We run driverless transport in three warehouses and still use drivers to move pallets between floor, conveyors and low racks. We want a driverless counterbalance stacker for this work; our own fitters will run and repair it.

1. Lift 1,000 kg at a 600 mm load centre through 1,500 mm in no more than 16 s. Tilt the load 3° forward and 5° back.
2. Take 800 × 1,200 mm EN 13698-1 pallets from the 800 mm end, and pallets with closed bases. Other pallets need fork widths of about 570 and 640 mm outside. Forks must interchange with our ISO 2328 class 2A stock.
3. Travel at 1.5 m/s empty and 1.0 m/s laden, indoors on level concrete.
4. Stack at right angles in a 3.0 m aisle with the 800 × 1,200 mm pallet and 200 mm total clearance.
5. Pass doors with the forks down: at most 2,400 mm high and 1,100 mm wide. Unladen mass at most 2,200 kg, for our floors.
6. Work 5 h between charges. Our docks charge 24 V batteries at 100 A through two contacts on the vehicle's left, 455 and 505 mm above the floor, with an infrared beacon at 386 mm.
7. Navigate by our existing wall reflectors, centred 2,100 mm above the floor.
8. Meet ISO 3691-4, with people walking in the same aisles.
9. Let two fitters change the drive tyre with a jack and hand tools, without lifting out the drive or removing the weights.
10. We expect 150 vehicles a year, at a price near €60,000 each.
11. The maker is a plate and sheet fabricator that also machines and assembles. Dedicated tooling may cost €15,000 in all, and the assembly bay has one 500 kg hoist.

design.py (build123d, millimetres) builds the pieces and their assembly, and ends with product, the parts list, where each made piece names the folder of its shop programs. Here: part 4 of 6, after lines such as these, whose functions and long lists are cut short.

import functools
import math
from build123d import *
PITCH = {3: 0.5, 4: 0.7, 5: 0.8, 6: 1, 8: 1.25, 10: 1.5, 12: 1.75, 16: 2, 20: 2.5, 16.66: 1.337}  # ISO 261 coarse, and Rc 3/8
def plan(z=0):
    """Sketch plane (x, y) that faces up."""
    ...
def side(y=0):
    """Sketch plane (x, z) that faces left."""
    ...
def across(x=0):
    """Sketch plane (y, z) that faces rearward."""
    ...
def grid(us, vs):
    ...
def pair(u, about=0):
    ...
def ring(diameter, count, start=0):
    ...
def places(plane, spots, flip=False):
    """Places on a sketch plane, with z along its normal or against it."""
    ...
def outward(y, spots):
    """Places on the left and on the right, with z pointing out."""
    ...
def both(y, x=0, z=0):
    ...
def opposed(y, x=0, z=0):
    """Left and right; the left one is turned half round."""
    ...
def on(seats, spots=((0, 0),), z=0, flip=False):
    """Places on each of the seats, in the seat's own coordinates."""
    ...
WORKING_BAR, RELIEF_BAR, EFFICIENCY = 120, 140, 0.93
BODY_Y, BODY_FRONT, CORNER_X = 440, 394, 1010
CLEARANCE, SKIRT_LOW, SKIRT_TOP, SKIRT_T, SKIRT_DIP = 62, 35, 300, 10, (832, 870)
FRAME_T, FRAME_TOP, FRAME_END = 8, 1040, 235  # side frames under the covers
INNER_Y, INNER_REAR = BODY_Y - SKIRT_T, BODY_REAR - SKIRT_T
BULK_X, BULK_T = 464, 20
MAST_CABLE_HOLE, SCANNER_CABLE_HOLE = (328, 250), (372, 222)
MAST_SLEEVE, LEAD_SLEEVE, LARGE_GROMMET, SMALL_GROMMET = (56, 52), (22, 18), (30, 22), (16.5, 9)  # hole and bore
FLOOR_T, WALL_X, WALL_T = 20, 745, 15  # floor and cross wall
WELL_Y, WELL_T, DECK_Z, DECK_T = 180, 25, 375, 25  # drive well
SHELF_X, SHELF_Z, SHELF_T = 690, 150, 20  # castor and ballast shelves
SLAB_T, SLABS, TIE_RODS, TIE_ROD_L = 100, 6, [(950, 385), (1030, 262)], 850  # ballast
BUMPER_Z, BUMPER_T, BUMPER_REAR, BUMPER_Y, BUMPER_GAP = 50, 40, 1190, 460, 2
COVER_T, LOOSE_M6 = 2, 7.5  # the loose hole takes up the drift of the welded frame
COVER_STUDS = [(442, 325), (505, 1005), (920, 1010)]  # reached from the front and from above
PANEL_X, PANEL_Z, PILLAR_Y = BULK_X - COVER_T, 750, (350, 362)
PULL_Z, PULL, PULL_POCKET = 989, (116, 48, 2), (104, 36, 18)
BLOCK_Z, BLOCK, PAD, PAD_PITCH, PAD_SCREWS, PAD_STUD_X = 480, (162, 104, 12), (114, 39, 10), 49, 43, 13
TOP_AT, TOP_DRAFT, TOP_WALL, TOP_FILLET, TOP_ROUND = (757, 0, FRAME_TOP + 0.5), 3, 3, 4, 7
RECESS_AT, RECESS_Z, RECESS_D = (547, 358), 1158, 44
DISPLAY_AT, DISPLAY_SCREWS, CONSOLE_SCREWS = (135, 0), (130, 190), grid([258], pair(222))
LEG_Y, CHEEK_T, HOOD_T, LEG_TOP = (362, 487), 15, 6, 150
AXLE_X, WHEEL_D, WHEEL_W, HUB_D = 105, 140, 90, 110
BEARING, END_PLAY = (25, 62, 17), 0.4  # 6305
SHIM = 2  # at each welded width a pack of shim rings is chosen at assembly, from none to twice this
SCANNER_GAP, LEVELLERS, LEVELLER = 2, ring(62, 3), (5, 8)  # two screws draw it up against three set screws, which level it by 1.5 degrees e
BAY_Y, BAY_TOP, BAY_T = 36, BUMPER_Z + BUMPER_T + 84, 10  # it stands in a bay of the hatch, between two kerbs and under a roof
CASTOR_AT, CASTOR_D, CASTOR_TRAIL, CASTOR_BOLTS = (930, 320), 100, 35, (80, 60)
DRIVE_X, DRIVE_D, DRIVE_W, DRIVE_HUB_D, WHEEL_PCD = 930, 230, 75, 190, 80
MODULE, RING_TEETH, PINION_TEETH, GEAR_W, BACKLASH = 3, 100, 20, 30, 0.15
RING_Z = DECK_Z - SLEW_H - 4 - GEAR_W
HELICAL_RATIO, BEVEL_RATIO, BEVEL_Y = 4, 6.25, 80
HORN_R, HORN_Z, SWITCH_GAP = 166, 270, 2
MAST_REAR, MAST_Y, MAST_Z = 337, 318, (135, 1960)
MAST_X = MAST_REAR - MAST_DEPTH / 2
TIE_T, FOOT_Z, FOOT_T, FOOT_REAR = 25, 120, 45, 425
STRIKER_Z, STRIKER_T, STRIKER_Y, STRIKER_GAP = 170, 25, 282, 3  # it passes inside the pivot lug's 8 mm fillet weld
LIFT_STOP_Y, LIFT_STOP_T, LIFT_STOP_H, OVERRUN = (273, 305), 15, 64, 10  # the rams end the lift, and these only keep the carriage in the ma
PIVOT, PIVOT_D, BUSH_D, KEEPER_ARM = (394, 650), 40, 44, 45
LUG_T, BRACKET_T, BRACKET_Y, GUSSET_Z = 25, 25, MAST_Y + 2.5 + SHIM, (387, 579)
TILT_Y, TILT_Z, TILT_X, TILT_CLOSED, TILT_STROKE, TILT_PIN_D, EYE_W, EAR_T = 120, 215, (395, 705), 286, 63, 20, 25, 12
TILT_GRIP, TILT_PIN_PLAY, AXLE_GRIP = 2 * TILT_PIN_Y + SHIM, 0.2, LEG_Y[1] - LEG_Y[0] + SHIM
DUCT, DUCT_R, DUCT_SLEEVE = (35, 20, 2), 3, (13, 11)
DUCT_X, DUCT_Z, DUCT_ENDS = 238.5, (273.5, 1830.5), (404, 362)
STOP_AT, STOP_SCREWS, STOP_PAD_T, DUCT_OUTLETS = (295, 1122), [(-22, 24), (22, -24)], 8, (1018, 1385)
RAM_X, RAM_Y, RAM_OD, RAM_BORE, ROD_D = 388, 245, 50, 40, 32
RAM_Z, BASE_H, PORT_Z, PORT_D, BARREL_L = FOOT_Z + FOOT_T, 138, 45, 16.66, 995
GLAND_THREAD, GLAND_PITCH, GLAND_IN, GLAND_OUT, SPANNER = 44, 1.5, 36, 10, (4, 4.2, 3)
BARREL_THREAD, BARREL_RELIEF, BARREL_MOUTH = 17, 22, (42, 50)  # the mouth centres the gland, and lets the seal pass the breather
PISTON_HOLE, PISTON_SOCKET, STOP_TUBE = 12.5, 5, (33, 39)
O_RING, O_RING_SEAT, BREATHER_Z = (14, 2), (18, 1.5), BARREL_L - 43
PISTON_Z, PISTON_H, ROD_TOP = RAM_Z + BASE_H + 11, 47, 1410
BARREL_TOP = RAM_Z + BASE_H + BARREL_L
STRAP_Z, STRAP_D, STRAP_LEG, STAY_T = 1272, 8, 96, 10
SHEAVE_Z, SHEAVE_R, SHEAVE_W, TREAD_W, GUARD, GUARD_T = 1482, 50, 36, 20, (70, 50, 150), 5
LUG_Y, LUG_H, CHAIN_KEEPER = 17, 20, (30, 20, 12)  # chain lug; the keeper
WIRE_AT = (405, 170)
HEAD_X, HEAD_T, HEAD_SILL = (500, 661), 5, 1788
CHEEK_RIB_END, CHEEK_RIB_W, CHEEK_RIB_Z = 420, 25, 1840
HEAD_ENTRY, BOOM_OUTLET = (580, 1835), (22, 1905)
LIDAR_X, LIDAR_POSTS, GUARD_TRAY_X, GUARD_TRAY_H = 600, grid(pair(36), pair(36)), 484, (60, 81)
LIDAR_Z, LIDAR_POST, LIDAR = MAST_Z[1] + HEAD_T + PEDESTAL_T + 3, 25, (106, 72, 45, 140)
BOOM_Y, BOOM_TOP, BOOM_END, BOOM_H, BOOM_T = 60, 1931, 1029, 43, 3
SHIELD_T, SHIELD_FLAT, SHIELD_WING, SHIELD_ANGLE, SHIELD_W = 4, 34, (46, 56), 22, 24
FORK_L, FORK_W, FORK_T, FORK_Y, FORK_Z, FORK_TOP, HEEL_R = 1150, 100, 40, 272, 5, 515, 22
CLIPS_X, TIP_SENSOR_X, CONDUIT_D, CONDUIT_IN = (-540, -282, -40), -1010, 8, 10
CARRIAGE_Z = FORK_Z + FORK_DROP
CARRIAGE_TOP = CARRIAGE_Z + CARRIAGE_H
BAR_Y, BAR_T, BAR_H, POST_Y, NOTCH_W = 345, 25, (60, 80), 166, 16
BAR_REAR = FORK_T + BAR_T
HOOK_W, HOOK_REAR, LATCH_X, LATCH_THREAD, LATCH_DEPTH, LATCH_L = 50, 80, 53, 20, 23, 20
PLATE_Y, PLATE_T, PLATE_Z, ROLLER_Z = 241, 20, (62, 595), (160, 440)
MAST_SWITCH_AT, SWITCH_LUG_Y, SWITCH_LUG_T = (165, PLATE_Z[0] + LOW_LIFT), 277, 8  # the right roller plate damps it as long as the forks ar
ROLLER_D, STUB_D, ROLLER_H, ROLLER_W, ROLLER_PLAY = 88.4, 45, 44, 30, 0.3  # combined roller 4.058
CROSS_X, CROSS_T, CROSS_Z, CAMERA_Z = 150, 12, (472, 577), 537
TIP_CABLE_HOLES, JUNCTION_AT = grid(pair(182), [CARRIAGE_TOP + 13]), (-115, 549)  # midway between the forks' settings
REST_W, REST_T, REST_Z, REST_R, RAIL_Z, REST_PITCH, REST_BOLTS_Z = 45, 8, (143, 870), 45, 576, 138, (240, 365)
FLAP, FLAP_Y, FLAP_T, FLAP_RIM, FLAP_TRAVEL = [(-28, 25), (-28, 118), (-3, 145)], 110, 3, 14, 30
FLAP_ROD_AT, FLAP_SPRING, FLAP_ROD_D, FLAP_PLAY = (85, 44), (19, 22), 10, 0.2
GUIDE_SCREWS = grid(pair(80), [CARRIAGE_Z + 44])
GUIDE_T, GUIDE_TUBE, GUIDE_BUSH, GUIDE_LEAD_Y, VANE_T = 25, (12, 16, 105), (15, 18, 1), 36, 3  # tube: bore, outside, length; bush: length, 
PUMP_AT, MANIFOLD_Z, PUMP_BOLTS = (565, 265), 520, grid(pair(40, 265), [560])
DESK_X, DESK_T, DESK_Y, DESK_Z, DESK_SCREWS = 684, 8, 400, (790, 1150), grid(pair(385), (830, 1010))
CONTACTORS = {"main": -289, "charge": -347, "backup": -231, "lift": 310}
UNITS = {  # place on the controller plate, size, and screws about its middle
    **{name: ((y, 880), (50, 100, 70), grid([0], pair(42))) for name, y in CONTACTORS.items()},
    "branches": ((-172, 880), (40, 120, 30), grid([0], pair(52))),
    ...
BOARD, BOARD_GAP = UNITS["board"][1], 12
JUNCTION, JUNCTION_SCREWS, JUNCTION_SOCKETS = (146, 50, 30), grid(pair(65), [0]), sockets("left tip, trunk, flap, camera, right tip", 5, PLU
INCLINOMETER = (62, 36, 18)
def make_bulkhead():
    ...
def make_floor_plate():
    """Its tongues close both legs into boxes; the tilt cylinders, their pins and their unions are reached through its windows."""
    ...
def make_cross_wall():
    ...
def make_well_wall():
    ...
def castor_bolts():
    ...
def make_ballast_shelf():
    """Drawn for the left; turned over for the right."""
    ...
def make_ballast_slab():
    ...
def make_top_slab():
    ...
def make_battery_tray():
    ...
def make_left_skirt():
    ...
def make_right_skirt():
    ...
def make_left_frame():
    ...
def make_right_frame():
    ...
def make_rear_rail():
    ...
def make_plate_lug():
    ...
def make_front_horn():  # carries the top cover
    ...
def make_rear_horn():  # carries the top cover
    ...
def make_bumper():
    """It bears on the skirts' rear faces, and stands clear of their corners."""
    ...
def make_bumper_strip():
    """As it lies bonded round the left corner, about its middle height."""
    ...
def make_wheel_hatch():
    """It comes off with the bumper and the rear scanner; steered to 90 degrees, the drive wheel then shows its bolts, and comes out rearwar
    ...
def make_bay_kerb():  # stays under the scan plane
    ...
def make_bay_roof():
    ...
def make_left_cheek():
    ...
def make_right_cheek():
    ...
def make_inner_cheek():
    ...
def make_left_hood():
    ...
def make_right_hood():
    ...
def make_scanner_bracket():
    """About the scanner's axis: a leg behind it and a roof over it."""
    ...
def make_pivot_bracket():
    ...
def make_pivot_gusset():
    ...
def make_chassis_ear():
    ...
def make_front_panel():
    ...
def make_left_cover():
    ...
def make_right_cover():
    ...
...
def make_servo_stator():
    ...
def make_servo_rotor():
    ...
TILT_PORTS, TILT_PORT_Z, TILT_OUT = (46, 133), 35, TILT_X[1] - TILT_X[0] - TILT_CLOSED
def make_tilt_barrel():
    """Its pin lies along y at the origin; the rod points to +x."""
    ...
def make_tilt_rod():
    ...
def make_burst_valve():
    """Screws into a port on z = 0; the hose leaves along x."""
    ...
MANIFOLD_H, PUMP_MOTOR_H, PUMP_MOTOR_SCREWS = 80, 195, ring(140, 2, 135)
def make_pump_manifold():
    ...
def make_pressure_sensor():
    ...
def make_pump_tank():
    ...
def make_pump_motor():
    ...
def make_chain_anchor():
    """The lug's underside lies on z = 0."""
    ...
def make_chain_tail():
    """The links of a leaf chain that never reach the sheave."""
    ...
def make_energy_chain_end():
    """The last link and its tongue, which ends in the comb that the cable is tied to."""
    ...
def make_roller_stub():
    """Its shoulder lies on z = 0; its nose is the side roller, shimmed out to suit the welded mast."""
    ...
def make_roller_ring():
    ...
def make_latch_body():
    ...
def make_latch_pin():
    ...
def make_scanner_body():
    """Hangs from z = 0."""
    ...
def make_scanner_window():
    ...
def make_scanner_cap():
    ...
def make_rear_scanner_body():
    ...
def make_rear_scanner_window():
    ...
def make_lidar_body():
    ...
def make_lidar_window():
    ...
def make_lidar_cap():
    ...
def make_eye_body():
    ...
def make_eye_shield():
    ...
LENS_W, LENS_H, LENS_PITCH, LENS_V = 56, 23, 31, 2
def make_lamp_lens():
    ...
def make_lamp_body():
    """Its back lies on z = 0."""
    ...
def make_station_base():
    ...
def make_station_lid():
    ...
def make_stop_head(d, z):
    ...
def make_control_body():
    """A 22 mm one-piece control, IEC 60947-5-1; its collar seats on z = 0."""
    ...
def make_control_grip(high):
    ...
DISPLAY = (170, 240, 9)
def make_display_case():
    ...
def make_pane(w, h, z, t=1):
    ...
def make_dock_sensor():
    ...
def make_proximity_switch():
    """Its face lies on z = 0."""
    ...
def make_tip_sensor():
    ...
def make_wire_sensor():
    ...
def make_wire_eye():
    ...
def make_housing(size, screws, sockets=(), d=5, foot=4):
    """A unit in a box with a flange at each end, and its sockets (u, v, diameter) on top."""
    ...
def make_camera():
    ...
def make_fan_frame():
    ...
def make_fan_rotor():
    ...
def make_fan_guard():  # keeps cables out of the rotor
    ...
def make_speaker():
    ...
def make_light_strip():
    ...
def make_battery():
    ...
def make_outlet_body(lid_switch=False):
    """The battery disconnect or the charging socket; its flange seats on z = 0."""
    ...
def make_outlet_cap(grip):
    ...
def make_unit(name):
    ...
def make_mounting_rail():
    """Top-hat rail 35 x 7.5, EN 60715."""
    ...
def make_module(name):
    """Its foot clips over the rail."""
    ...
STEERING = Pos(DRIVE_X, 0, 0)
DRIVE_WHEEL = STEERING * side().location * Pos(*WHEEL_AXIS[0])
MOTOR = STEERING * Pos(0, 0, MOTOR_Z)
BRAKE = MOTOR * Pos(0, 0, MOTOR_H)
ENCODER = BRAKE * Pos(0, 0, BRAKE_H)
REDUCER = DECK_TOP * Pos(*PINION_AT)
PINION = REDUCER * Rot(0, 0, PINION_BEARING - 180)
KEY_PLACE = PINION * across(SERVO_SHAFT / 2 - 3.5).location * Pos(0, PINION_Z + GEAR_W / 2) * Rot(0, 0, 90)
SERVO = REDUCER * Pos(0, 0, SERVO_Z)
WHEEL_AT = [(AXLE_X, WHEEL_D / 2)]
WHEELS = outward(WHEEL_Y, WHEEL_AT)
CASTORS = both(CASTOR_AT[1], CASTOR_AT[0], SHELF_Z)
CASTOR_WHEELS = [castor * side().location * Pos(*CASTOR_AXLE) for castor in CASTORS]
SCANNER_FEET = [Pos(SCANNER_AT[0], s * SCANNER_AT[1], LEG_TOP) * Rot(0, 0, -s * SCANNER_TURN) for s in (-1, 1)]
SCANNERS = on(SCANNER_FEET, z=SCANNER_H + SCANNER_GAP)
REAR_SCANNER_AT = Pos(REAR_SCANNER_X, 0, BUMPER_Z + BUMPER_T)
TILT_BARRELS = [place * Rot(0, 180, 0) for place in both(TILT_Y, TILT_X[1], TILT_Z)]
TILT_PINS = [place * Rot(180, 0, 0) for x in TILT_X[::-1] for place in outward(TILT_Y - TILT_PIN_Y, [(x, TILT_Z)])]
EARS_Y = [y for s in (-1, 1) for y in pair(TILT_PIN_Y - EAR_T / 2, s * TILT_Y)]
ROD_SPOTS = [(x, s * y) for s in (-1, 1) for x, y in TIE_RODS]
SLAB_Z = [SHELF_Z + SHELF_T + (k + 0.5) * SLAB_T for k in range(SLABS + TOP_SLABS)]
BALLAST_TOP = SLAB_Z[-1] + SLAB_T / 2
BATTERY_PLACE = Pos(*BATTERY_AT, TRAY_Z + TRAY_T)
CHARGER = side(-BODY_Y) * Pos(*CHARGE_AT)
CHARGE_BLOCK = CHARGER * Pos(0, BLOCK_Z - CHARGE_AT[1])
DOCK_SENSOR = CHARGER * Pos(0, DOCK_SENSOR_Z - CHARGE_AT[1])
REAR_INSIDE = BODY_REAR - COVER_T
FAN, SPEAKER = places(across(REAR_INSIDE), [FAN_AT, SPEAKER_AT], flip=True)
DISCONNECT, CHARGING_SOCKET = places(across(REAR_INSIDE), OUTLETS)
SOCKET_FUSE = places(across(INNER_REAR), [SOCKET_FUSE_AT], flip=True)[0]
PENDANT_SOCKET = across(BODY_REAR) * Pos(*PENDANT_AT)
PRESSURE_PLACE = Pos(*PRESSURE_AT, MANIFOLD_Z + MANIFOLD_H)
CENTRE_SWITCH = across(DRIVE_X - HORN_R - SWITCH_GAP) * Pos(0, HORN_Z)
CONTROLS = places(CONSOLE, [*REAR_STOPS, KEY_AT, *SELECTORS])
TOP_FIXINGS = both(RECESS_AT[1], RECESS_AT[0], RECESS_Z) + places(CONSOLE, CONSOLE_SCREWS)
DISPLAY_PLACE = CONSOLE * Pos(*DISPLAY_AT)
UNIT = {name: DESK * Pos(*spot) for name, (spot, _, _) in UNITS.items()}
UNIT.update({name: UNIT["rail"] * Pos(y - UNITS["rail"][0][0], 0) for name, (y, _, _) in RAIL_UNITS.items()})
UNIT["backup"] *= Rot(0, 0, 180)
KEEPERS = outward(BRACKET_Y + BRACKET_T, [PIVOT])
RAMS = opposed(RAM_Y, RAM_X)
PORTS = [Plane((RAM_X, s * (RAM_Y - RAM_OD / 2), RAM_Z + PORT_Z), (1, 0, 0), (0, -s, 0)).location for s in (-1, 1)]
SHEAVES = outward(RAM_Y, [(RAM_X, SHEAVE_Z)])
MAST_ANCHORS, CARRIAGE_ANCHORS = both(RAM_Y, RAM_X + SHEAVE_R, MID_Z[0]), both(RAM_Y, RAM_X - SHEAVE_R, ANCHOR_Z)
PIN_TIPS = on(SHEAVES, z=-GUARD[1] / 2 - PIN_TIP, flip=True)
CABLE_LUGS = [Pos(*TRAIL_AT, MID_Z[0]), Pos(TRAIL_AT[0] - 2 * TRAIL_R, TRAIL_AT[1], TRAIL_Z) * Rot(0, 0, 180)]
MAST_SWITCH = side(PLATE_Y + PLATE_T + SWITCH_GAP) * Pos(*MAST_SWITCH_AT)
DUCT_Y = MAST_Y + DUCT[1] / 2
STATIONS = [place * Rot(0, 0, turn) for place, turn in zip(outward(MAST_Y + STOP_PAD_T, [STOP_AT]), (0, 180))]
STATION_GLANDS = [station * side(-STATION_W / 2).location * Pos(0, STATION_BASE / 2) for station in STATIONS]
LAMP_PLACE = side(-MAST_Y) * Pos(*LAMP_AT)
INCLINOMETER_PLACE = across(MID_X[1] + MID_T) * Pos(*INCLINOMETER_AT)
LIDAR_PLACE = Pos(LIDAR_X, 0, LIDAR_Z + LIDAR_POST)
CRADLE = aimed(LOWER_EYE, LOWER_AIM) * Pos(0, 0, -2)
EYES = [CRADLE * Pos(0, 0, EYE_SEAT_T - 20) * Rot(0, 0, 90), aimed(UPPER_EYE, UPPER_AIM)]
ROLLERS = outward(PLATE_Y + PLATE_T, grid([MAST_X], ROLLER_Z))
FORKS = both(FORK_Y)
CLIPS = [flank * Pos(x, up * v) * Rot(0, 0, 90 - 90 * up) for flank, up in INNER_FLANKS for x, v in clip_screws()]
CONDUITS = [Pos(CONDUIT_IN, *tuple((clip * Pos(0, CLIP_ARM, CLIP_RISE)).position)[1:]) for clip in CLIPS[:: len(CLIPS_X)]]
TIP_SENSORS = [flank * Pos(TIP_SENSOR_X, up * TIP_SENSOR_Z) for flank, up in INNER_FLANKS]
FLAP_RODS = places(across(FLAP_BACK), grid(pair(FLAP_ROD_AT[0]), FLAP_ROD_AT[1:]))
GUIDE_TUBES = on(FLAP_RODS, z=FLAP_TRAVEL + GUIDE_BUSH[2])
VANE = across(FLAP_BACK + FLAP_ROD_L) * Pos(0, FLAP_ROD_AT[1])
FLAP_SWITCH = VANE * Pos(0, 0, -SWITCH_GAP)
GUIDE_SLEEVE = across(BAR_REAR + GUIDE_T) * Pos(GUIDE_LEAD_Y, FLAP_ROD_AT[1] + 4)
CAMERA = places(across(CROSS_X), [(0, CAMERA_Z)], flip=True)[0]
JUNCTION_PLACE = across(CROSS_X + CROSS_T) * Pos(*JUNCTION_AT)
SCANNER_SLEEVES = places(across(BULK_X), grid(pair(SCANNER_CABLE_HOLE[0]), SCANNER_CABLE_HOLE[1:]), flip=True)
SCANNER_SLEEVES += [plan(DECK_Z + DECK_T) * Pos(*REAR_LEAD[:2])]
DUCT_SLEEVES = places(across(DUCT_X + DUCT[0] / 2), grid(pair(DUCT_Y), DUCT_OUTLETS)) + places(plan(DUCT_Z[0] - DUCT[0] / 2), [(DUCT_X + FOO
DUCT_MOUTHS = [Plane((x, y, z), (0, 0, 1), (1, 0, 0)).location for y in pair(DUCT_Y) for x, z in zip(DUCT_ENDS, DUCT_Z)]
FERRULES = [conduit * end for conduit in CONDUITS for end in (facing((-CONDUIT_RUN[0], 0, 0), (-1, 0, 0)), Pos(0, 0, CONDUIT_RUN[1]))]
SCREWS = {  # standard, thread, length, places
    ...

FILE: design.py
    "Guide screw": ("ISO4762", 8, 40, places(across(BAR_REAR + GUIDE_T), GUIDE_SCREWS)),
    "Vane screw": ("ISO4762", 5, 12, on(FLAP_RODS, z=FLAP_ROD_L + VANE_T)),
    "Camera screw": ("ISO4762", 5, 20, places(across(CROSS_X + CROSS_T), camera_screws())),
    "Junction screw": ("ISO4762", 5, 12, places(across(CROSS_X + CROSS_T + 4), junction_screws())),
    "Clip screw": ("ISO7380", 4, 8, on(CLIPS, z=2.4)),
    "Tip sensor screw": ("ISO4762", 3, 16, on(TIP_SENSORS, grid(pair(12), [0]), 10)),
}


def screw(name):
    return make_screw(*SCREWS[name][:3])


def seats_of(name):
    return SCREWS[name][3]


def bearing_seats(wheels, width):
    return [place for wheel in wheels for place in on([wheel], z=width / 2 - BEARING[2]) + on([wheel], z=-width / 2)]


def spacer_seats(wheels, width):
    return [place for wheel in wheels for place in on([wheel], z=width / 2) + on([wheel], z=-width / 2, flip=True)]


if __name__ == "__main__":
    assembly = Compound(children=[
        Location() * make_floor_plate(),  # Floor plate-1
        Location() * make_bulkhead(),  # Bulkhead-1
        Location() * make_cross_wall(),  # Cross wall-1
        *[Pos(0, y, 0) * make_chassis_ear() for y in EARS_Y],  # Chassis ear
        *[place * make_well_wall() for place in both(WELL_Y + WELL_T / 2)],  # Well wall
        *[place * make_steering_stop() for place in both(WELL_Y - 12.5, DRIVE_X, HORN_Z)],  # Steering stop
        *[Pos(0, 0, SHELF_Z + SHELF_T / 2) * Rot(turn, 0, 0) * make_ballast_shelf() for turn in (0, 180)],  # Ballast shelf
        Location() * make_battery_tray(),  # Battery tray-1
        Location() * make_left_skirt(),  # Left skirt-1
        Location() * make_right_skirt(),  # Right skirt-1
        Location() * make_left_frame(),  # Left frame-1
        Location() * make_right_frame(),  # Right frame-1
        Location() * make_rear_rail(),  # Rear rail-1
        *[Pos(DESK_X - FRAME_T / 2, 0, 0) * Rot(0, 0, turn) * make_plate_lug() for turn in (0, 180)],  # Plate lug

        *[place * make_front_horn() for place in both(RECESS_AT[1])],  # Front horn
        *[place * make_rear_horn() for place in both(CONSOLE_SCREWS[1][1])],  # Rear horn
        Location() * make_bumper(),  # Bumper-1
        *[Pos(0, 0, BUMPER_Z + BUMPER_T / 2) * Rot(turn, 0, 0) * make_bumper_strip() for turn in (0, 180)],  # Bumper strip
        Location() * make_wheel_hatch(),  # Wheel hatch-1
        *[place * make_bay_kerb() for place in both(BAY_Y + BAY_T / 2)],  # Bay kerb
        Location() * make_bay_roof(),  # Bay roof-1
        *[place * make_inner_cheek() for place in both(LEG_Y[0] + CHEEK_T / 2)],  # Inner cheek
        Location() * make_left_cheek(),  # Left cheek-1
        Location() * make_right_cheek(),  # Right cheek-1
        Location() * make_left_hood(),  # Left hood-1
        Location() * make_right_hood(),  # Right hood-1
        *[place * make_scanner_bracket() for place in SCANNER_FEET],  # Scanner bracket
        *[place * make_pivot_bracket() for place in both(BRACKET_Y + BRACKET_T / 2)],  # Pivot bracket
        *[Pos(0, 0, z) * Rot(turn, 0, 0) * make_pivot_gusset() for turn in (0, 180) for z in GUSSET_Z],  # Pivot gusset
        *[place * make_cable_sleeve(*MAST_SLEEVE, BULK_T) for place in places(across(BULK_X), grid(pair(MAST_CABLE_HOLE[0]), MAST_CABLE_HOLE[1:]), flip=True)],  # Mast cable sleeve
        *[place * make_cable_sleeve(*LEAD_SLEEVE, BULK_T) for place in SCANNER_SLEEVES],  # Scanner cable sleeve
        *[Pos(0, 0, z) * Rot(turn, 0, 0) * make_ballast_slab() for turn in (0, 180) for z in SLAB_Z[:SLABS]],  # Ballast slab
        *[Pos(0, 0, z) * Rot(turn, 0, 0) * make_top_slab() for turn in (0, 180) for z in SLAB_Z[SLABS:]],  # Top slab
        *[place * make_studding(20, TIE_ROD_L) for place in places(plan(SHELF_Z + TIE_ROD_L), ROD_SPOTS)],  # Tie rod
        *[place * sleeve(21, 37, 3) for place in places(plan(BALLAST_TOP), ROD_SPOTS)],  # Tie rod washer
        *[place * make_nut(20, 30, 18) for place in places(plan(BALLAST_TOP + 3), ROD_SPOTS)],  # Tie rod nut
        *[place * make_wheel_hub() for place in WHEELS],  # Wheel hub
        *[place * make_tyre(HUB_D, WHEEL_D, WHEEL_W) for place in WHEELS],  # Wheel tyre
        *[place * sleeve(BEARING[0], 43.2, BEARING[2]) for place in bearing_seats(WHEELS, WHEEL_W)],  # Wheel bearing inner ring
        *[place * sleeve(43.8, *BEARING[1:]) for place in bearing_seats(WHEELS, WHEEL_W)],  # Wheel bearing outer ring
        *[place * make_shims(BEARING[0], 35) for place in spacer_seats(WHEELS, WHEEL_W)],  # Wheel spacer
        *[place * make_wheel_axle() for place in outward(LEG_Y[1], WHEEL_AT)],  # Wheel axle
        *[place * make_shims(BEARING[0], 35) for place in on(outward(LEG_Y[0], WHEEL_AT), flip=True)],  # Axle shim
        *[place * make_circlip(BEARING[0]) for place in on(outward(LEG_Y[0] - SHIM, WHEEL_AT), z=-END_PLAY - 0.05, flip=True)],  # Axle circlip
        *[place * make_castor_plate() for place in CASTORS],  # Castor plate
        *[place * make_castor_fork() for place in CASTORS],  # Castor fork
        *[place * make_castor_wheel() for place in CASTOR_WHEELS],  # Castor wheel
        STEERING * make_gearbox_case(),  # Gearbox case-1
        DRIVE_WHEEL * make_gearbox_output(),  # Gearbox output-1
        STEERING * Pos(0, BEVEL_Y, 0) * make_gearbox_layshaft(),  # Gearbox layshaft-1
        STEERING * make_gearbox_pinion(),  # Gearbox pinion-1
        DRIVE_WHEEL * make_drive_hub(),  # Drive hub-1
        DRIVE_WHEEL * make_tyre(DRIVE_HUB_D, DRIVE_D, DRIVE_W),  # Drive tyre-1
        STEERING * Pos(0, 0, RING_Z) * make_steering_ring_gear(),  # Steering ring gear-1
        STEERING * Pos(0, 0, RING_Z + GEAR_W) * make_slewing_inner(),  # Slewing inner ring-1
        STEERING * Pos(0, 0, RING_Z + GEAR_W) * make_slewing_outer(),  # Slewing outer ring-1
        MOTOR * make_motor_stator(),  # Traction stator-1
        MOTOR * make_motor_rotor(),  # Traction rotor-1
        BRAKE * make_brake_body(),  # Brake body-1
        BRAKE * make_brake_disc(),  # Brake disc-1
        BRAKE * make_brake_lever(),  # Brake lever-1
        ENCODER * make_motor_encoder(),  # Traction encoder-1
        STEERING * Pos(0, 0, DECK_Z) * make_drive_deck(),  # Drive deck-1
        REDUCER * make_reducer_case(),  # Reducer case-1
        PINION * make_reducer_output(),  # Reducer output-1
        REDUCER * make_reducer_sun(),  # Reducer sun-1
        SERVO * make_servo_stator(),  # Steering stator-1
        SERVO * make_servo_rotor(),  # Steering rotor-1
        KEY_PLACE * make_key(),  # Pinion key-1
        PINION * Pos(0, 0, PINION_Z) * make_steering_pinion(),  # Steering pinion-1
        REDUCER * Pos(0, 0, PINION_Z - 2) * sleeve(6.4, 28, 2),  # Pinion washer-1
        *[place * make_proximity_switch() for place in [CENTRE_SWITCH, FLAP_SWITCH]],  # Proximity switch
        *[place * make_nut(12, 17, 4) for place in places(across(WALL_X), [(0, HORN_Z)], flip=True) + places(across(BAR_REAR), [(0, FLAP_ROD_AT[1])], flip=True)],  # Switch nut
        places(side(SWITCH_LUG_Y + SWITCH_LUG_T), [MAST_SWITCH_AT], flip=True)[0] * make_nut(12, 17, 4),  # Switch nut-3
        *[place * make_tilt_barrel() for place in TILT_BARRELS],  # Tilt barrel
        *[barrel * Pos(TILT_OUT, 0, 0) * make_tilt_rod() for barrel in TILT_BARRELS],  # Tilt rod
        *[place * make_tilt_pin() for place in TILT_PINS],  # Tilt pin
        *[place * make_shims(TILT_PIN_D, 28) for place in on(TILT_PINS, z=SHIM - TILT_GRIP, flip=True)],  # Tilt pin shim
        *[place * make_circlip(TILT_PIN_D) for place in on(TILT_PINS, z=-TILT_GRIP - END_PLAY - 0.05, flip=True)],  # Tilt pin circlip
        Location() * make_pump_manifold(),  # Pump manifold-1
        Pos(*PUMP_AT, MANIFOLD_Z) * make_pump_tank(),  # Pump tank-1
        Pos(*PUMP_AT, MANIFOLD_Z + MANIFOLD_H) * make_pump_motor(),  # Pump motor-1
        PRESSURE_PLACE * make_pressure_sensor(),  # Pressure sensor-1
        BATTERY_PLACE * make_battery(),  # Battery-1
        DISCONNECT * make_outlet_body(),  # Disconnect body-1
        DISCONNECT * make_outlet_cap(20),  # Disconnect knob-1
        CHARGING_SOCKET * make_outlet_body(lid_switch=True),  # Charging socket body-1
        CHARGING_SOCKET * make_outlet_cap(4),  # Charging socket lid-1
        Location() * make_controller_plate(),  # Controller plate-1
        UNIT["fuse"] * make_unit("fuse"),  # Main fuse-1
        UNIT["branches"] * make_unit("branches"),  # Branch fuse block-1
        *[place * make_unit("charge fuse") for place in [UNIT["charge fuse"], SOCKET_FUSE]],  # Charging fuse
        *[UNIT[name] * make_unit("main") for name in CONTACTORS],  # Contactor
        UNIT["traction"] * make_unit("traction"),  # Traction controller-1
        UNIT["steering"] * make_unit("steering"),  # Steering controller-1
        UNIT["pump"] * make_unit("pump"),  # Pump controller-1
        UNIT["converter"] * make_unit("converter"),  # Converter-1
        UNIT["computer"] * make_unit("computer"),  # Navigation computer-1
        UNIT["rail"] * make_mounting_rail(),  # Mounting rail-1
        UNIT["safety"] * make_module("safety"),  # Safety controller-1
        UNIT["vehicle"] * make_module("vehicle"),  # Vehicle controller-1
        UNIT["signals"] * make_module("signals"),  # Signal module-1
        UNIT["network"] * make_module("network"),  # Ethernet switch-1
        UNIT["radio"] * make_module("radio"),  # Radio-1
        *[place * make_standoff() for place in on([UNIT["board"]], UNITS["board"][2])],  # Board standoff
        UNIT["board"] * Pos(0, 0, BOARD_GAP) * make_distribution_board(),  # Distribution board-1
        *[place * make_scanner_body() for place in SCANNERS],  # Scanner body
        *[place * make_scanner_window() for place in SCANNERS],  # Scanner window
        *[place * make_scanner_cap() for place in SCANNERS],  # Scanner cap
        *[place * make_set_screw(*LEVELLER) for place in on(SCANNERS, LEVELLERS, LEVELLER[1])],  # Levelling screw
        REAR_SCANNER_AT * make_rear_scanner_body(),  # Rear scanner body-1
        REAR_SCANNER_AT * make_rear_scanner_window(),  # Rear scanner window-1
        *[place * make_light_strip() for place in both(BODY_Y - SKIRT_T / 2)],  # Light strip
        CHARGER * make_charging_plate(),  # Charging plate-1
        CHARGE_BLOCK * make_charging_block(),  # Charging block-1
        *[place * make_charging_pad() for place in on([CHARGE_BLOCK], pad_spots([0]), BLOCK[2] + 1 - PAD[2])],  # Charging pad
        *[place * sleeve(8.4, 16, BLOCK[2] + 1 - PAD[2]) for place in on([CHARGE_BLOCK], pad_spots([PAD_STUD_X]))],  # Contact washer
        DOCK_SENSOR * make_dock_sensor(),  # Dock sensor-1
        DOCK_SENSOR * make_pane(28, 28, 10),  # Dock sensor window-1
        DOCK_SENSOR * Pos(0, 0, -COVER_T - 4) * make_nut(18, 24, 4),  # Dock sensor nut-1
        Location() * make_front_panel(),  # Front panel-1
        Plane((PANEL_X, 0, PULL_Z), (0, -1, 0), (-1, 0, 0)).location * make_panel_pull(),  # Panel pull-1
        Location() * make_left_cover(),  # Left cover-1
        Location() * make_right_cover(),  # Right cover-1
        *[place * make_weld_stud() for place in on(outward(BODY_Y - COVER_T, COVER_STUDS), flip=True)],  # Cover stud
        *[place * make_nut(6, 10, 6, (14.2, 0, 1.1)) for place in on(outward(INNER_Y, COVER_STUDS), flip=True)],  # Cover nut
        Location() * make_rear_cover(),  # Rear cover-1
        FAN * make_fan_frame(),  # Fan frame-1
        FAN * make_fan_rotor(),  # Fan rotor-1
        FAN * Pos(0, 0, 38) * make_fan_guard(),  # Fan guard-1
        SPEAKER * make_speaker(),  # Speaker-1
        PENDANT_SOCKET * make_control_body(),  # Pendant socket-1
        *[place * make_nut(4, 7, 3.2, (6.6, 3.2, 1.8)) for place in places(across(REAR_INSIDE - 39.6), fan_screws(), flip=True) + places(across(REAR_INSIDE - 3), speaker_screws(), flip=True)],  # Fan nut
        Pos(*TOP_AT) * make_top_cover(),  # Top cover-1
        *[place * sleeve(6.4, 18, 1.6) for place in TOP_FIXINGS],  # Top cover washer
        *[place * make_control_body() for place in CONTROLS[:2]],  # Stop button body
        *[place * make_stop_head(40, 9) for place in CONTROLS[:2]],  # Stop button head
        CONTROLS[2] * make_control_body(),  # Key switch body-1
        CONTROLS[2] * make_control_grip(40),  # Key-1
        CONTROLS[3] * make_control_body(),  # Mode switch body-1
        CONTROLS[3] * make_control_grip(26),  # Mode key-1
        CONTROLS[4] * make_control_body(),  # Selector body-1
        CONTROLS[4] * make_control_grip(26),  # Selector grip-1
        *[place * make_nut(22, 26, 6) for place in on(CONTROLS, z=-TOP_WALL, flip=True) + on([PENDANT_SOCKET], z=-COVER_T, flip=True)],  # Control nut
        DISPLAY_PLACE * make_display_case(),  # Display case-1
        DISPLAY_PLACE * make_pane(DISPLAY[0] - 24, DISPLAY[1] - 24, DISPLAY[2]),  # Display glass-1
        *[place * make_pivot_pin() for place in KEEPERS],  # Pivot pin
        *[place * make_pin_keeper() for place in KEEPERS],  # Pin keeper
        *[place * make_shims(PIVOT_D, 50) for place in outward(BRACKET_Y - SHIM, [PIVOT])],  # Pivot shim
        *[place * make_upright() for place in [Pos(MAST_X, -MAST_Y, MAST_Z[0]), Pos(MAST_X, MAST_Y, MAST_Z[1]) * Rot(180, 0, 0)]],  # Upright
        *[place * make_lift_stop() for place in opposed(0, MAST_REAR + LIFT_STOP_T / 2)],  # Lift stop
        Location() * make_bottom_tie(),  # Bottom tie-1
        Location() * make_top_tie(),  # Top tie-1
        *[place * make_pivot_lug() for place in both(MAST_Y - LUG_T / 2)],  # Pivot lug
        *[place * make_pivot_bush() for place in outward(MAST_Y, [PIVOT])],  # Pivot bush
        *[Pos(0, y, 0) * make_mast_ear() for y in EARS_Y],  # Mast ear
        *[place * make_tie_arm() for place in both(MAST_Y + TIE_T / 2)],  # Tie arm
        Location() * make_tie_bar(),  # Tie bar-1
        Location() * make_tie_fender(),  # Tie fender-1
        *[place * make_ram_stay() for place in both(MAST_Y + STAY_T / 2)],  # Ram stay
        *[place * make_ram_saddle() for place in on(RAMS, z=STRAP_Z)],  # Ram saddle
        *[place * make_chain_lug() for place in MAST_ANCHORS + [anchor * Rot(0, 0, 180) for anchor in CARRIAGE_ANCHORS]],  # Chain lug
        *[place * make_cable_lug() for place in CABLE_LUGS],  # Cable lug
        *[place * make_energy_chain_end() for place in CABLE_LUGS],  # Energy chain end
        Location() * make_switch_lug(),  # Switch lug-1
        MAST_SWITCH * make_proximity_switch(),  # Mast switch-1
        *[place * make_cable_duct() for place in both(DUCT_Y, DUCT_X, DUCT_Z[0])],  # Cable duct
        *[Plane(place.position, (0, 0, 1), (1, 0, 0)).location * make_duct_foot() for place in both(DUCT_Y, DUCT_X, DUCT_Z[0])],  # Duct foot
        *[Plane(place.position, (0, 0, -1), (1, 0, 0)).location * make_duct_head() for place in both(DUCT_Y, DUCT_X, DUCT_Z[1])],  # Duct head
        *[place * make_duct_trim() for place in DUCT_MOUTHS],  # Duct trim
        *[place * make_cable_sleeve(*DUCT_SLEEVE, 3) for place in DUCT_SLEEVES],  # Duct sleeve
        *[place * make_cable_tie() for place in both(215)],  # Cable tie
        *[place * make_station_pad() for place in on(STATIONS, z=-STOP_PAD_T)],  # Station pad
        *[place * make_station_base() for place in STATIONS],  # Station base
        *[place * make_cable_gland() for place in STATION_GLANDS],  # Cable gland
        *[place * make_station_lid() for place in STATIONS],  # Station lid
        *[place * make_stop_head(54, 63) for place in STATIONS],  # Station head
        Location() * make_gauge_box(),  # Gauge box-1
        Location() * make_wire_sensor(),  # Height sensor-1
        INCLINOMETER_PLACE * make_housing(INCLINOMETER, grid(pair(24), [0]), [(0, 0, 12)]),  # Inclinometer-1
        *[place * make_ram_base() for place in on(RAMS, z=RAM_Z)],  # Ram base
        *[place * make_ram_barrel() for place in on(RAMS, z=RAM_Z + BASE_H)],  # Ram barrel
        *[place * make_breather() for place in outward(RAM_Y + RAM_OD / 2, [(RAM_X, RAM_Z + BASE_H + BREATHER_Z)])],  # Breather
        *[place * make_ram_gland() for place in on(RAMS, z=BARREL_TOP)],  # Ram gland
        *[place * make_rod_wiper() for place in on(RAMS, z=BARREL_TOP + GLAND_OUT - 5)],  # Rod wiper
        *[place * make_burst_valve() for place in PORTS],  # Burst valve
        *[place * make_ram_strap() for place in on(RAMS, z=STRAP_Z)],  # Ram strap
        *[place * make_nut(8, 13, 6.8, (12, 6.8, 2.4)) for place in outward(MAST_Y + STAY_T, grid(STRAP_X, [STRAP_Z]))],  # Strap nut
        *[place * make_ram_rod() for place in on(RAMS, z=PISTON_Z + PISTON_H)],  # Ram rod
        *[place * make_ram_piston() for place in on(RAMS, z=PISTON_Z)],  # Ram piston
        *[place * make_piston_seal() for place in on(RAMS, z=PISTON_Z + 8, flip=True)],  # Piston seal
        *[place * make_o_ring() for place in on(RAMS, z=PISTON_Z + PISTON_H - O_RING_SEAT[1] / 2)],  # Piston O-ring
        *[place * sleeve(13, 37, 3) for place in on(RAMS, z=PISTON_Z - 3)],  # Piston washer
        *[place * make_stop_tube() for place in on(RAMS, z=PISTON_Z + PISTON_H + PISTON_SOCKET)],  # Stop tube
        *[place * make_studding(12, 40) for place in on(RAMS, z=ROD_TOP + 18)],  # Head stud
        *[place * make_head_block() for place in on(RAMS, z=ROD_TOP)],  # Head block
        *[ram * Pos(0, 0, ROD_TOP) * Rot(0, 0, turn) * make_sheave_guard() for ram in RAMS for turn in (0, 180)],  # Sheave guard
        *[place * make_chain_keeper() for place in on(RAMS, z=ROD_TOP + GUARD[2] - GUARD_T)],  # Chain keeper
        Pos(*WIRE_AT, ROD_TOP) * make_wire_tab(),  # Wire tab-1
        Pos(*WIRE_AT, ROD_TOP) * make_wire_eye(),  # Wire eye-1
        Pos(*WIRE_AT, ROD_TOP + 4) * make_nut(4, 7, 3.2, (6.6, 3.2, 1.8)),  # Wire eye nut-1
        *[place * make_sheave() for place in SHEAVES],  # Sheave
        *[place * sleeve(BEARING[0], 43.2, BEARING[2]) for place in bearing_seats(SHEAVES, SHEAVE_W)],  # Sheave bearing inner ring
        *[place * sleeve(43.8, *BEARING[1:]) for place in bearing_seats(SHEAVES, SHEAVE_W)],  # Sheave bearing outer ring
        *[place * make_sheave_spacer() for place in spacer_seats(SHEAVES, SHEAVE_W)],  # Sheave spacer
        *[place * make_sheave_pin() for place in on(SHEAVES, z=GUARD[1] / 2)],  # Sheave pin
        *[place * make_circlip(BEARING[0]) for place in on(SHEAVES, z=-GUARD[1] / 2 - END_PLAY - 0.05, flip=True)],  # Sheave circlip
        *[place * make_shoulder_screw() for place in PIN_TIPS],  # Pin stud
        *[place * make_chain_anchor() for place in MAST_ANCHORS + CARRIAGE_ANCHORS],  # Chain anchor
        *[place * make_chain_tail() for place in MAST_ANCHORS + CARRIAGE_ANCHORS],  # Chain end
        *[place * make_nut(12, 18, 10.8) for place in on(MAST_ANCHORS + CARRIAGE_ANCHORS, flip=True)],  # Anchor nut
        *[place * make_nut(12, 18, 6) for place in on(MAST_ANCHORS + CARRIAGE_ANCHORS, z=LUG_H)],  # Anchor lock nut
        Location() * make_head_shell(),  # Head shell-1
        *[place * make_cheek_rib() for place in both(MAST_Y - HEAD_T - CHEEK_RIB_W / 2)],  # Cheek rib
        Location() * make_head_face(),  # Head face-1
        Location() * make_head_roof(),  # Head roof-1
        Pos(0, 0, MAST_Z[1]) * make_head_lid(),  # Head lid-1
        Pos(0, 0, MAST_Z[1] + HEAD_T) * make_lidar_pedestal(),  # Lidar pedestal-1
        Pos(0, 0, LIDAR_Z - 3) * make_lidar_tray(),  # Lidar tray-1
        *[place * sleeve(5.3, 14, LIDAR_POST) for place in on([LIDAR_PLACE], LIDAR_POSTS, -LIDAR_POST)],  # Lidar post
        LIDAR_PLACE * make_lidar_body(),  # Lidar body-1
        LIDAR_PLACE * make_lidar_window(),  # Lidar window-1
        LIDAR_PLACE * make_lidar_cap(),  # Lidar cap-1
        Location() * make_boom(),  # Boom-1
        Location() * make_boom_end(),  # Boom end-1
        across(BOOM_END - BOOM_T) * Pos(*BOOM_OUTLET) * make_grommet(*SMALL_GROMMET, BOOM_T),  # Boom grommet-1
        *[place * make_grommet(*LARGE_GROMMET, HEAD_T) for place in [side(MAST_Y) * Pos(*HEAD_ENTRY), Pos(LIDAR_X, 0, MAST_Z[1]), across(HEAD_X[1] - HEAD_T) * Pos(0, BOOM_OUTLET[1])]],  # Head grommet
        Location() * make_sensor_stalk(),  # Sensor stalk-1
        EYES[1] * Pos(0, 0, -SHIELD_T) * make_sensor_pad(),  # Sensor pad-1
        EYES[1] * make_sensor_blade(),  # Sensor blade-1
        CRADLE * make_sensor_cradle(),  # Sensor cradle-1
        *[place * make_eye_body() for place in EYES],  # Obstacle sensor
        EYES[0] * make_eye_shield(),  # Sensor shield-1
        LAMP_PLACE * make_lamp_body(),  # Lamp body-1
        LAMP_PLACE * Pos(0, LENS_V + LENS_PITCH) * make_lamp_lens(),  # Red lens-1
        LAMP_PLACE * Pos(0, LENS_V) * make_lamp_lens(),  # Amber lens-1
        LAMP_PLACE * Pos(0, LENS_V - LENS_PITCH) * make_lamp_lens(),  # Green lens-1
        Pos(0, 0, CARRIAGE_TOP) * make_top_bar(),  # Top bar-1
        Pos(0, 0, CARRIAGE_Z) * Rot(180, 0, 0) * make_bottom_bar(),  # Bottom bar-1
        *[place * make_carriage_post() for place in opposed(0, FORK_T + BAR_T / 2)],  # Carriage post
        *[place * make_roller_plate() for place in both(PLATE_Y + PLATE_T / 2)],  # Roller plate
        *[Pos(0, 0, STRIKER_Z + STRIKER_T / 2) * Rot(turn, 0, 0) * make_lift_striker() for turn in (180, 0)],  # Lift striker
        Location() * make_cross_plate(),  # Cross plate-1

        *[place * make_roller_stub() for place in ROLLERS],  # Roller stub
        *[place * make_roller_ring() for place in ROLLERS],  # Roller
        *[place * make_fork() for place in FORKS],  # Fork
        *[place * make_top_hook() for place in FORKS],  # Top hook
        *[place * make_bottom_hook() for place in FORKS],  # Bottom hook
        *[place * make_latch_body() for place in on(FORKS, [(LATCH_X, 0)], FORK_TOP)],  # Latch body
        *[place * make_latch_pin() for place in on(FORKS, [(LATCH_X, 0)], FORK_TOP)],  # Latch pin
        *[place * make_fork_conduit() for place in CONDUITS],  # Fork conduit
        *[place * make_p_clip() for place in CLIPS],  # Conduit clip
        *[place * make_cable_sleeve(CONDUIT_D - 2, 4.4, 8) for place in FERRULES],  # Conduit ferrule
        *[place * make_cable_sleeve(*LEAD_SLEEVE, CROSS_T) for place in places(across(CROSS_X + CROSS_T), TIP_CABLE_HOLES)],  # Tip cable sleeve
        *[place * make_tip_sensor() for place in TIP_SENSORS],  # Tip sensor
        Location() * make_backrest_frame(),  # Backrest frame-1
        Pos(FORK_T - 2 + REST_W / 2, BAR_Y, RAIL_Z) * Rot(90, 0, 0) * make_backrest_rail(),  # Backrest rail-1
        *[Pos(FORK_T - 2 + REST_W / 2, (k - 1.5) * REST_PITCH, RAIL_Z + REST_T / 2) * make_backrest_bar() for k in range(4)],  # Backrest bar
        Location() * make_flap_guide(),  # Flap guide-1
        *[place * make_guide_tube() for place in GUIDE_TUBES],  # Guide tube
        *[place * make_guide_bush() for place in on(GUIDE_TUBES, flip=True) + on(GUIDE_TUBES, z=GUIDE_TUBE[2])],  # Guide bush
        GUIDE_SLEEVE * make_cable_sleeve(*LEAD_SLEEVE, BULK_T),  # Guide sleeve-1
        Location() * make_pallet_flap(),  # Pallet flap-1
        *[place * make_flap_cheek() for place in both(FLAP_Y - FLAP_T / 2)],  # Flap cheek
        *[place * make_flap_rod() for place in FLAP_RODS],  # Flap rod
        *[place * make_flap_spring() for place in FLAP_RODS],  # Flap spring
        VANE * make_flap_vane(),  # Flap vane-1
        CAMERA * make_camera(),  # Pallet camera-1
        JUNCTION_PLACE * make_housing(JUNCTION, JUNCTION_SCREWS, JUNCTION_SOCKETS.values()),  # Junction box-1
        *[place * screw("Castor bolt") for place in seats_of("Castor bolt")],  # Castor bolt
        *[place * screw("Wheel bolt") for place in seats_of("Wheel bolt")],  # Wheel bolt
        *[place * screw("Gearbox screw") for place in seats_of("Gearbox screw")],  # Gearbox screw
        *[place * screw("Motor screw") for place in seats_of("Motor screw")],  # Motor screw
        *[place * screw("Brake screw") for place in seats_of("Brake screw")],  # Brake screw
        *[place * screw("Encoder screw") for place in seats_of("Encoder screw")],  # Encoder screw
        *[place * screw("Slewing screw") for place in seats_of("Slewing screw")],  # Slewing screw
        *[place * screw("Reducer screw") for place in seats_of("Reducer screw")],  # Reducer screw
        *[place * screw("Servo screw") for place in seats_of("Servo screw")],  # Servo screw
        *[place * screw("Pinion screw") for place in seats_of("Pinion screw")],  # Pinion screw
        *[place * screw("Deck screw") for place in seats_of("Deck screw")],  # Deck screw
        *[place * screw("Pump motor screw") for place in seats_of("Pump motor screw")],  # Pump motor screw
        *[place * screw("Pump bolt") for place in seats_of("Pump bolt")],  # Pump bolt
        *[place * screw("Battery screw") for place in seats_of("Battery screw")],  # Battery screw
        *[place * screw("Unit screw") for place in seats_of("Unit screw")],  # Unit screw
        *[place * screw("Rail screw") for place in seats_of("Rail screw")],  # Rail screw
        *[place * screw("Board screw") for place in seats_of("Board screw")],  # Board screw
        *[place * screw("Plate screw") for place in seats_of("Plate screw")],  # Plate screw
        *[place * screw("Scanner screw") for place in seats_of("Scanner screw")],  # Scanner screw
        *[place * screw("Rear scanner screw") for place in seats_of("Rear scanner screw")],  # Rear scanner screw
        *[place * screw("Hatch screw") for place in seats_of("Hatch screw")],  # Hatch screw
        *[place * screw("Socket fuse screw") for place in seats_of("Socket fuse screw")],  # Socket fuse screw
        *[place * screw("Energy chain screw") for place in seats_of("Energy chain screw")],  # Energy chain screw
        *[place * screw("Pad screw") for place in seats_of("Pad screw")],  # Pad screw
        *[place * screw("Pad terminal bolt") for place in seats_of("Pad terminal bolt")],  # Pad terminal bolt
        *[place * screw("Block screw") for place in seats_of("Block screw")],  # Block screw
        *[place * screw("Charging plate screw") for place in seats_of("Charging plate screw")],  # Charging plate screw
        *[place * screw("Front panel screw") for place in seats_of("Front panel screw")],  # Front panel screw
        *[place * screw("Side cover screw") for place in seats_of("Side cover screw")],  # Side cover screw
        *[place * screw("Rear cover screw") for place in seats_of("Rear cover screw")],  # Rear cover screw
        *[place * screw("Outlet screw") for place in seats_of("Outlet screw")],  # Outlet screw
        *[place * screw("Fan screw") for place in seats_of("Fan screw")],  # Fan screw
        *[place * screw("Speaker screw") for place in seats_of("Speaker screw")],  # Speaker screw
        *[place * screw("Display screw") for place in seats_of("Display screw")],  # Display screw
        *[place * screw("Top cover screw") for place in seats_of("Top cover screw")],  # Top cover screw
        *[place * screw("Keeper screw") for place in seats_of("Keeper screw")],  # Keeper screw
        *[place * screw("Piston bolt") for place in seats_of("Piston bolt")],  # Piston bolt
        *[place * screw("Ram foot screw") for place in seats_of("Ram foot screw")],  # Ram foot screw
        *[place * screw("Lift stop screw") for place in seats_of("Lift stop screw")],  # Lift stop screw
        *[place * screw("Fender screw") for place in seats_of("Fender screw")],  # Fender screw
        *[place * screw("Station screw") for place in seats_of("Station screw")],  # Station screw
        *[place * screw("Lamp screw") for place in seats_of("Lamp screw")],  # Lamp screw
        *[place * screw("Gauge screw") for place in seats_of("Gauge screw")],  # Gauge screw
        *[place * screw("Inclinometer screw") for place in seats_of("Inclinometer screw")],  # Inclinometer screw
        *[place * screw("Lid screw") for place in seats_of("Lid screw")],  # Lid screw
        *[place * screw("Lidar screw") for place in seats_of("Lidar screw")],  # Lidar screw
        *[place * screw("Pedestal screw") for place in seats_of("Pedestal screw")],  # Pedestal screw
        *[place * screw("Lower eye screw") for place in seats_of("Lower eye screw")],  # Lower eye screw
        *[place * screw("Upper eye screw") for place in seats_of("Upper eye screw")],  # Upper eye screw
        *[place * screw("Cradle screw") for place in seats_of("Cradle screw")],  # Cradle screw
        *[place * screw("Backrest screw") for place in seats_of("Backrest screw")],  # Backrest screw
        *[place * screw("Guide screw") for place in seats_of("Guide screw")],  # Guide screw
        *[place * screw("Vane screw") for place in seats_of("Vane screw")],  # Vane screw
        *[place * screw("Camera screw") for place in seats_of("Camera screw")],  # Camera screw
        *[place * screw("Junction screw") for place in seats_of("Junction screw")],  # Junction screw
        *[place * screw("Clip screw") for place in seats_of("Clip screw")],  # Clip screw
        *[place * screw("Tip sensor screw") for place in seats_of("Tip sensor screw")],  # Tip sensor screw
    ])

    DARK, WHITE, BLACK = "#26272a paint", "#e1e2e7 paint", "#1c1c1e plastic"
    UP, DOWN, FRONT, REAR, LEFT, RIGHT = [0, 0, 1], [0, 0, -1], [-1, 0, 0], [1, 0, 0], [0, -1, 0], [0, 1, 0]
    SIDES = {1: "left", 2: "right"}

    def made(material, finish, *names, **words):
        return {name: {"folder": name.lower().replace(" ", "_"), "material": material, "finish": finish, **words} for name in names}

    def bought(label, *parts):
        """The pieces of one unit: name, material, finish, grams, and its threads if it has any."""
        return {name: {"bought": label, "material": material, "finish": finish, "grams": grams, **({"threads": sum(rest, [])} if rest else {})} for name, material, finish, grams, *rest in parts}

    def threads(plane, spots, d, depth, pitch=None, male=False):
        return [{"male": male, "d": d, "pitch": pitch or PITCH[d], "from": list(plane.from_local_coords((u, v, 0))), "to": list(plane.from_local_coords((u, v, depth)))} for u, v in spots]

    def every(name, count):
        return [f"{name}-{k + 1}" for k in range(count)]

    def nth(k, *names):
        return [f"{name}-{k}" for name in names]

    def share(k, name, count):
        """The k-th lot of a piece's copies."""
        return every(name, k * count)[-count:]

    def screws(*names):
        return [copy for name in names for copy in every(name, len(seats_of(name)))]

    def joined(how, first, *others):
        return [[first, other, how] for other in others]

    def put(way, travel, *copies):
        return {"put": list(copies), "from": list(way), "travel": travel}

    def group(name, first, *steps):
        return {"group": name, "steps": [{"put": first if isinstance(first, list) else [first]}, *steps]}

    def from_sides(travel, *names, count=1, ways=(LEFT, RIGHT)):
        return [put(way, travel, *[copy for name in names for copy in share(k, name, count)]) for k, way in zip(SIDES, ways)]

    def axis(place, sign=1):
        return [round(sign * v, 5) for v in Plane(place).z_dir]

    def driven(*names, only=None):
        """Steps that drive these screws, each along its own axis."""
        steps = {}
        for name in names:
            for k, place in enumerate(seats_of(name), 1):
                if not only or k in only:
                    steps.setdefault((name, *axis(place)), put(axis(place), SCREWS[name][2] + 5))["put"].append(f"{name}-{k}")
        return list(steps.values())

    def hinge(name, base, place, way, **words):
        return {"name": name, "type": "hinge", "on": base, "moves": name, "at": list(place.position), "axis": way, **words}

    def slide(name, base, moves, at, way, low, high, **words):
        return {"name": name, "type": "slide", "on": base, "moves": moves, "at": list(at), "axis": way, "range": [low, high], **words}

    def lifted(height):
        """The lift, and what rolls as it moves."""
        rollers = {f"roller {k}": round(math.degrees(2 * height / ROLLER_D)) * (1 if k % 2 else -1) for k in range(1, 5)}
        return {"lift": height, **rollers, **dict.fromkeys(("left sheave", "right sheave"), -round(math.degrees(height / 2 / SHEAVE_R)))}

    def thrust(bar):
        """Newtons from a pair of lift or tilt cylinders."""
        return 2 * math.pi * (RAM_BORE / 2) ** 2 * bar / 10 * EFFICIENCY

    def bearings(k, name):
        return [put(way, 40, f"{name} bearing inner ring-{n}", f"{name} bearing outer ring-{n}") for n, way in zip((2 * k - 1, 2 * k), (LEFT, RIGHT)[:: 3 - 2 * k])]

    def spacers(k, name):
        return [put(way, 20, f"{name} spacer-{n}") for n, way in zip((2 * k - 1, 2 * k), (LEFT, RIGHT)[:: 3 - 2 * k])]

    CENTRE = [(0, 0)]
    PIECES = {
        **made("structural steel S355", DARK, "Floor plate", "Bulkhead", "Chassis ear", "Well wall", "Steering stop", "Battery tray", "Left skirt", "Right skirt", "Left frame", "Right frame", "Rear rail", "Plate lug", "Front horn", "Rear horn"),
        **made("structural steel S355", DARK, "Bumper", "Wheel hatch", "Bay kerb", "Bay roof", "Inner cheek", "Left cheek", "Right cheek", "Left hood", "Right hood", "Pivot bracket", "Pivot gusset", "Drive deck", "Drive hub", "Wheel hub"),
        **made("structural steel S355", DARK, "Lift stop", "Bottom tie", "Top tie", "Pivot lug", "Mast ear", "Tie arm", "Tie bar", "Ram stay", "Ram saddle", "Chain lug", "Ram base", "Head block", "Pin keeper"),
        **made("structural steel S355", DARK, "Ram barrel", threads=threads(side(RAM_OD / 2), [(0, BREATHER_Z)], 5, 4) + threads(plan(BARREL_L), CENTRE, GLAND_THREAD, -BARREL_THREAD, GLAND_PITCH)),
        **made("structural steel S355", DARK, "Switch lug", threads=threads(side(SWITCH_LUG_Y), [MAST_SWITCH_AT], 12, -SWITCH_LUG_T, 1)),
        **made("structural steel S355", DARK, "Top bar", "Bottom bar", "Carriage post", "Roller plate", "Lift striker", "Cross plate"),
        **made("structural steel S355", DARK, "Flap guide", threads=threads(across(BAR_REAR), [(0, FLAP_ROD_AT[1])], 12, GUIDE_T, 1)),
        **made("structural steel S355", DARK, "Cross wall", threads=threads(across(WALL_X), [(0, HORN_Z)], 12, WALL_T, 1)),
        **made("structural steel S355", DARK, "Ballast shelf", threads=threads(plan(-SHELF_T / 2), [(x, -y) for x, y in TIE_RODS], 20, SHELF_T) + threads(plan(-SHELF_T / 2), [(CASTOR_AT[0] + x, y - CASTOR_AT[1]) for x, y in castor_bolts()], 8, SHELF_T)),
        **made("mild steel S235", DARK, "Ballast slab", "Top slab", "Scanner bracket", "Tie fender", "Cable lug", "Cable duct", "Duct foot", "Duct head", "Station pad", "Gauge box", "Sheave guard", "Chain keeper", "Wire tab", "Head shell", "Cheek rib", "Head face", "Head roof", "Head lid", "Lidar pedestal", "Lidar tray"),
        **made("mild steel S235", DARK, "Boom", "Boom end", "Sensor stalk", "Sensor pad", "Sensor cradle", "Backrest frame", "Backrest rail", "Backrest bar", "Guide tube"),
        **made("mild steel S235", "#b8babf paint", "Sensor blade"),
        **made("mild steel S235", "blackened steel", "Ram strap", "Fork conduit"),
        **made("mild steel S235", "zinc steel", "Flap vane", "Sheave spacer"),
        **made("mild steel S235", "steel", "Stop tube"),
        **made("mild steel S235", "#8a8b96 paint", "Pallet flap", "Flap cheek"),
        **made("stainless steel 304", "stainless steel", "Flap rod"),
        **made("steel DC01", DARK, "Front panel"),
        **made("steel DC01", WHITE, "Left cover", "Right cover", "Rear cover", "Charging plate"),
        **made("steel C45", "blackened steel", "Sheave", "Steering ring gear"),
        **made("case-hardening steel 16MnCr5", "blackened steel", "Steering pinion"),
        **made("alloy steel 42CrMo4", "blackened steel", "Wheel axle", "Sheave pin", "Tilt pin"),
        **made("alloy steel 42CrMo4", DARK, "Pivot pin"),
        **made("hardened shaft steel", "chrome", "Ram rod"),
        **made("phosphor bronze", "bronze", "Ram piston"),
        **made("phosphor bronze", DARK, "Ram gland", threads=threads(plan(-3), CENTRE, GLAND_THREAD, -13, GLAND_PITCH, male=True)),
        **made("spring steel", "blackened steel", "Flap spring"),
        **made("aluminium 5052-H32", "aluminium", "Controller plate"),
        **made("copper", "copper", "Charging pad"),
        **made("acetal (POM)", BLACK, "Charging block"),
        **made("ABS", "#2e2f33 plastic", "Top cover"),
        **made("FR4", "green", "Distribution board"),
        **{name: {"bought": f"{standard} M{d}x{length}", "finish": "zinc steel" if name == "Charging plate screw" else "blackened steel"} for name, (standard, d, length, _) in SCREWS.items()},
        **bought("deep groove ball bearing 6305-2RS, 25 x 62 x 17, 23 kN", *[(f"{name} bearing {ring} ring", "bearing steel", "steel", grams) for name in ("Wheel", "Sheave") for ring, grams in (("inner", 85), ("outer", 145))]),
        "Piston O-ring": {"bought": "ORING 14x2", "material": "rubber NBR"},
        "Tie rod": {"bought": f"ROD M20x{TIE_ROD_L}"},
        "Levelling screw": {"bought": "ISO4026 M{}x{}".format(*LEVELLER), "finish": "blackened steel"},
        "Tie rod washer": {"bought": "ISO7089 M20"},
        "Tie rod nut": {"bought": "ISO4032 M20"},
        "Head stud": {"bought": "ROD M12x40"},
        "Strap nut": {"bought": "ISO7040 M8", "finish": "blackened steel"},
        "Anchor nut": {"bought": "ISO4032 M12", "finish": "blackened steel"},
        "Anchor lock nut": {"bought": "ISO4035 M12", "finish": "blackened steel"},
        "Fan nut": {"bought": "ISO10511 M4"},
        "Wire eye nut": {"bought": "ISO10511 M4"},
        "Cable gland": {"bought": "GLAND M16", "finish": BLACK},
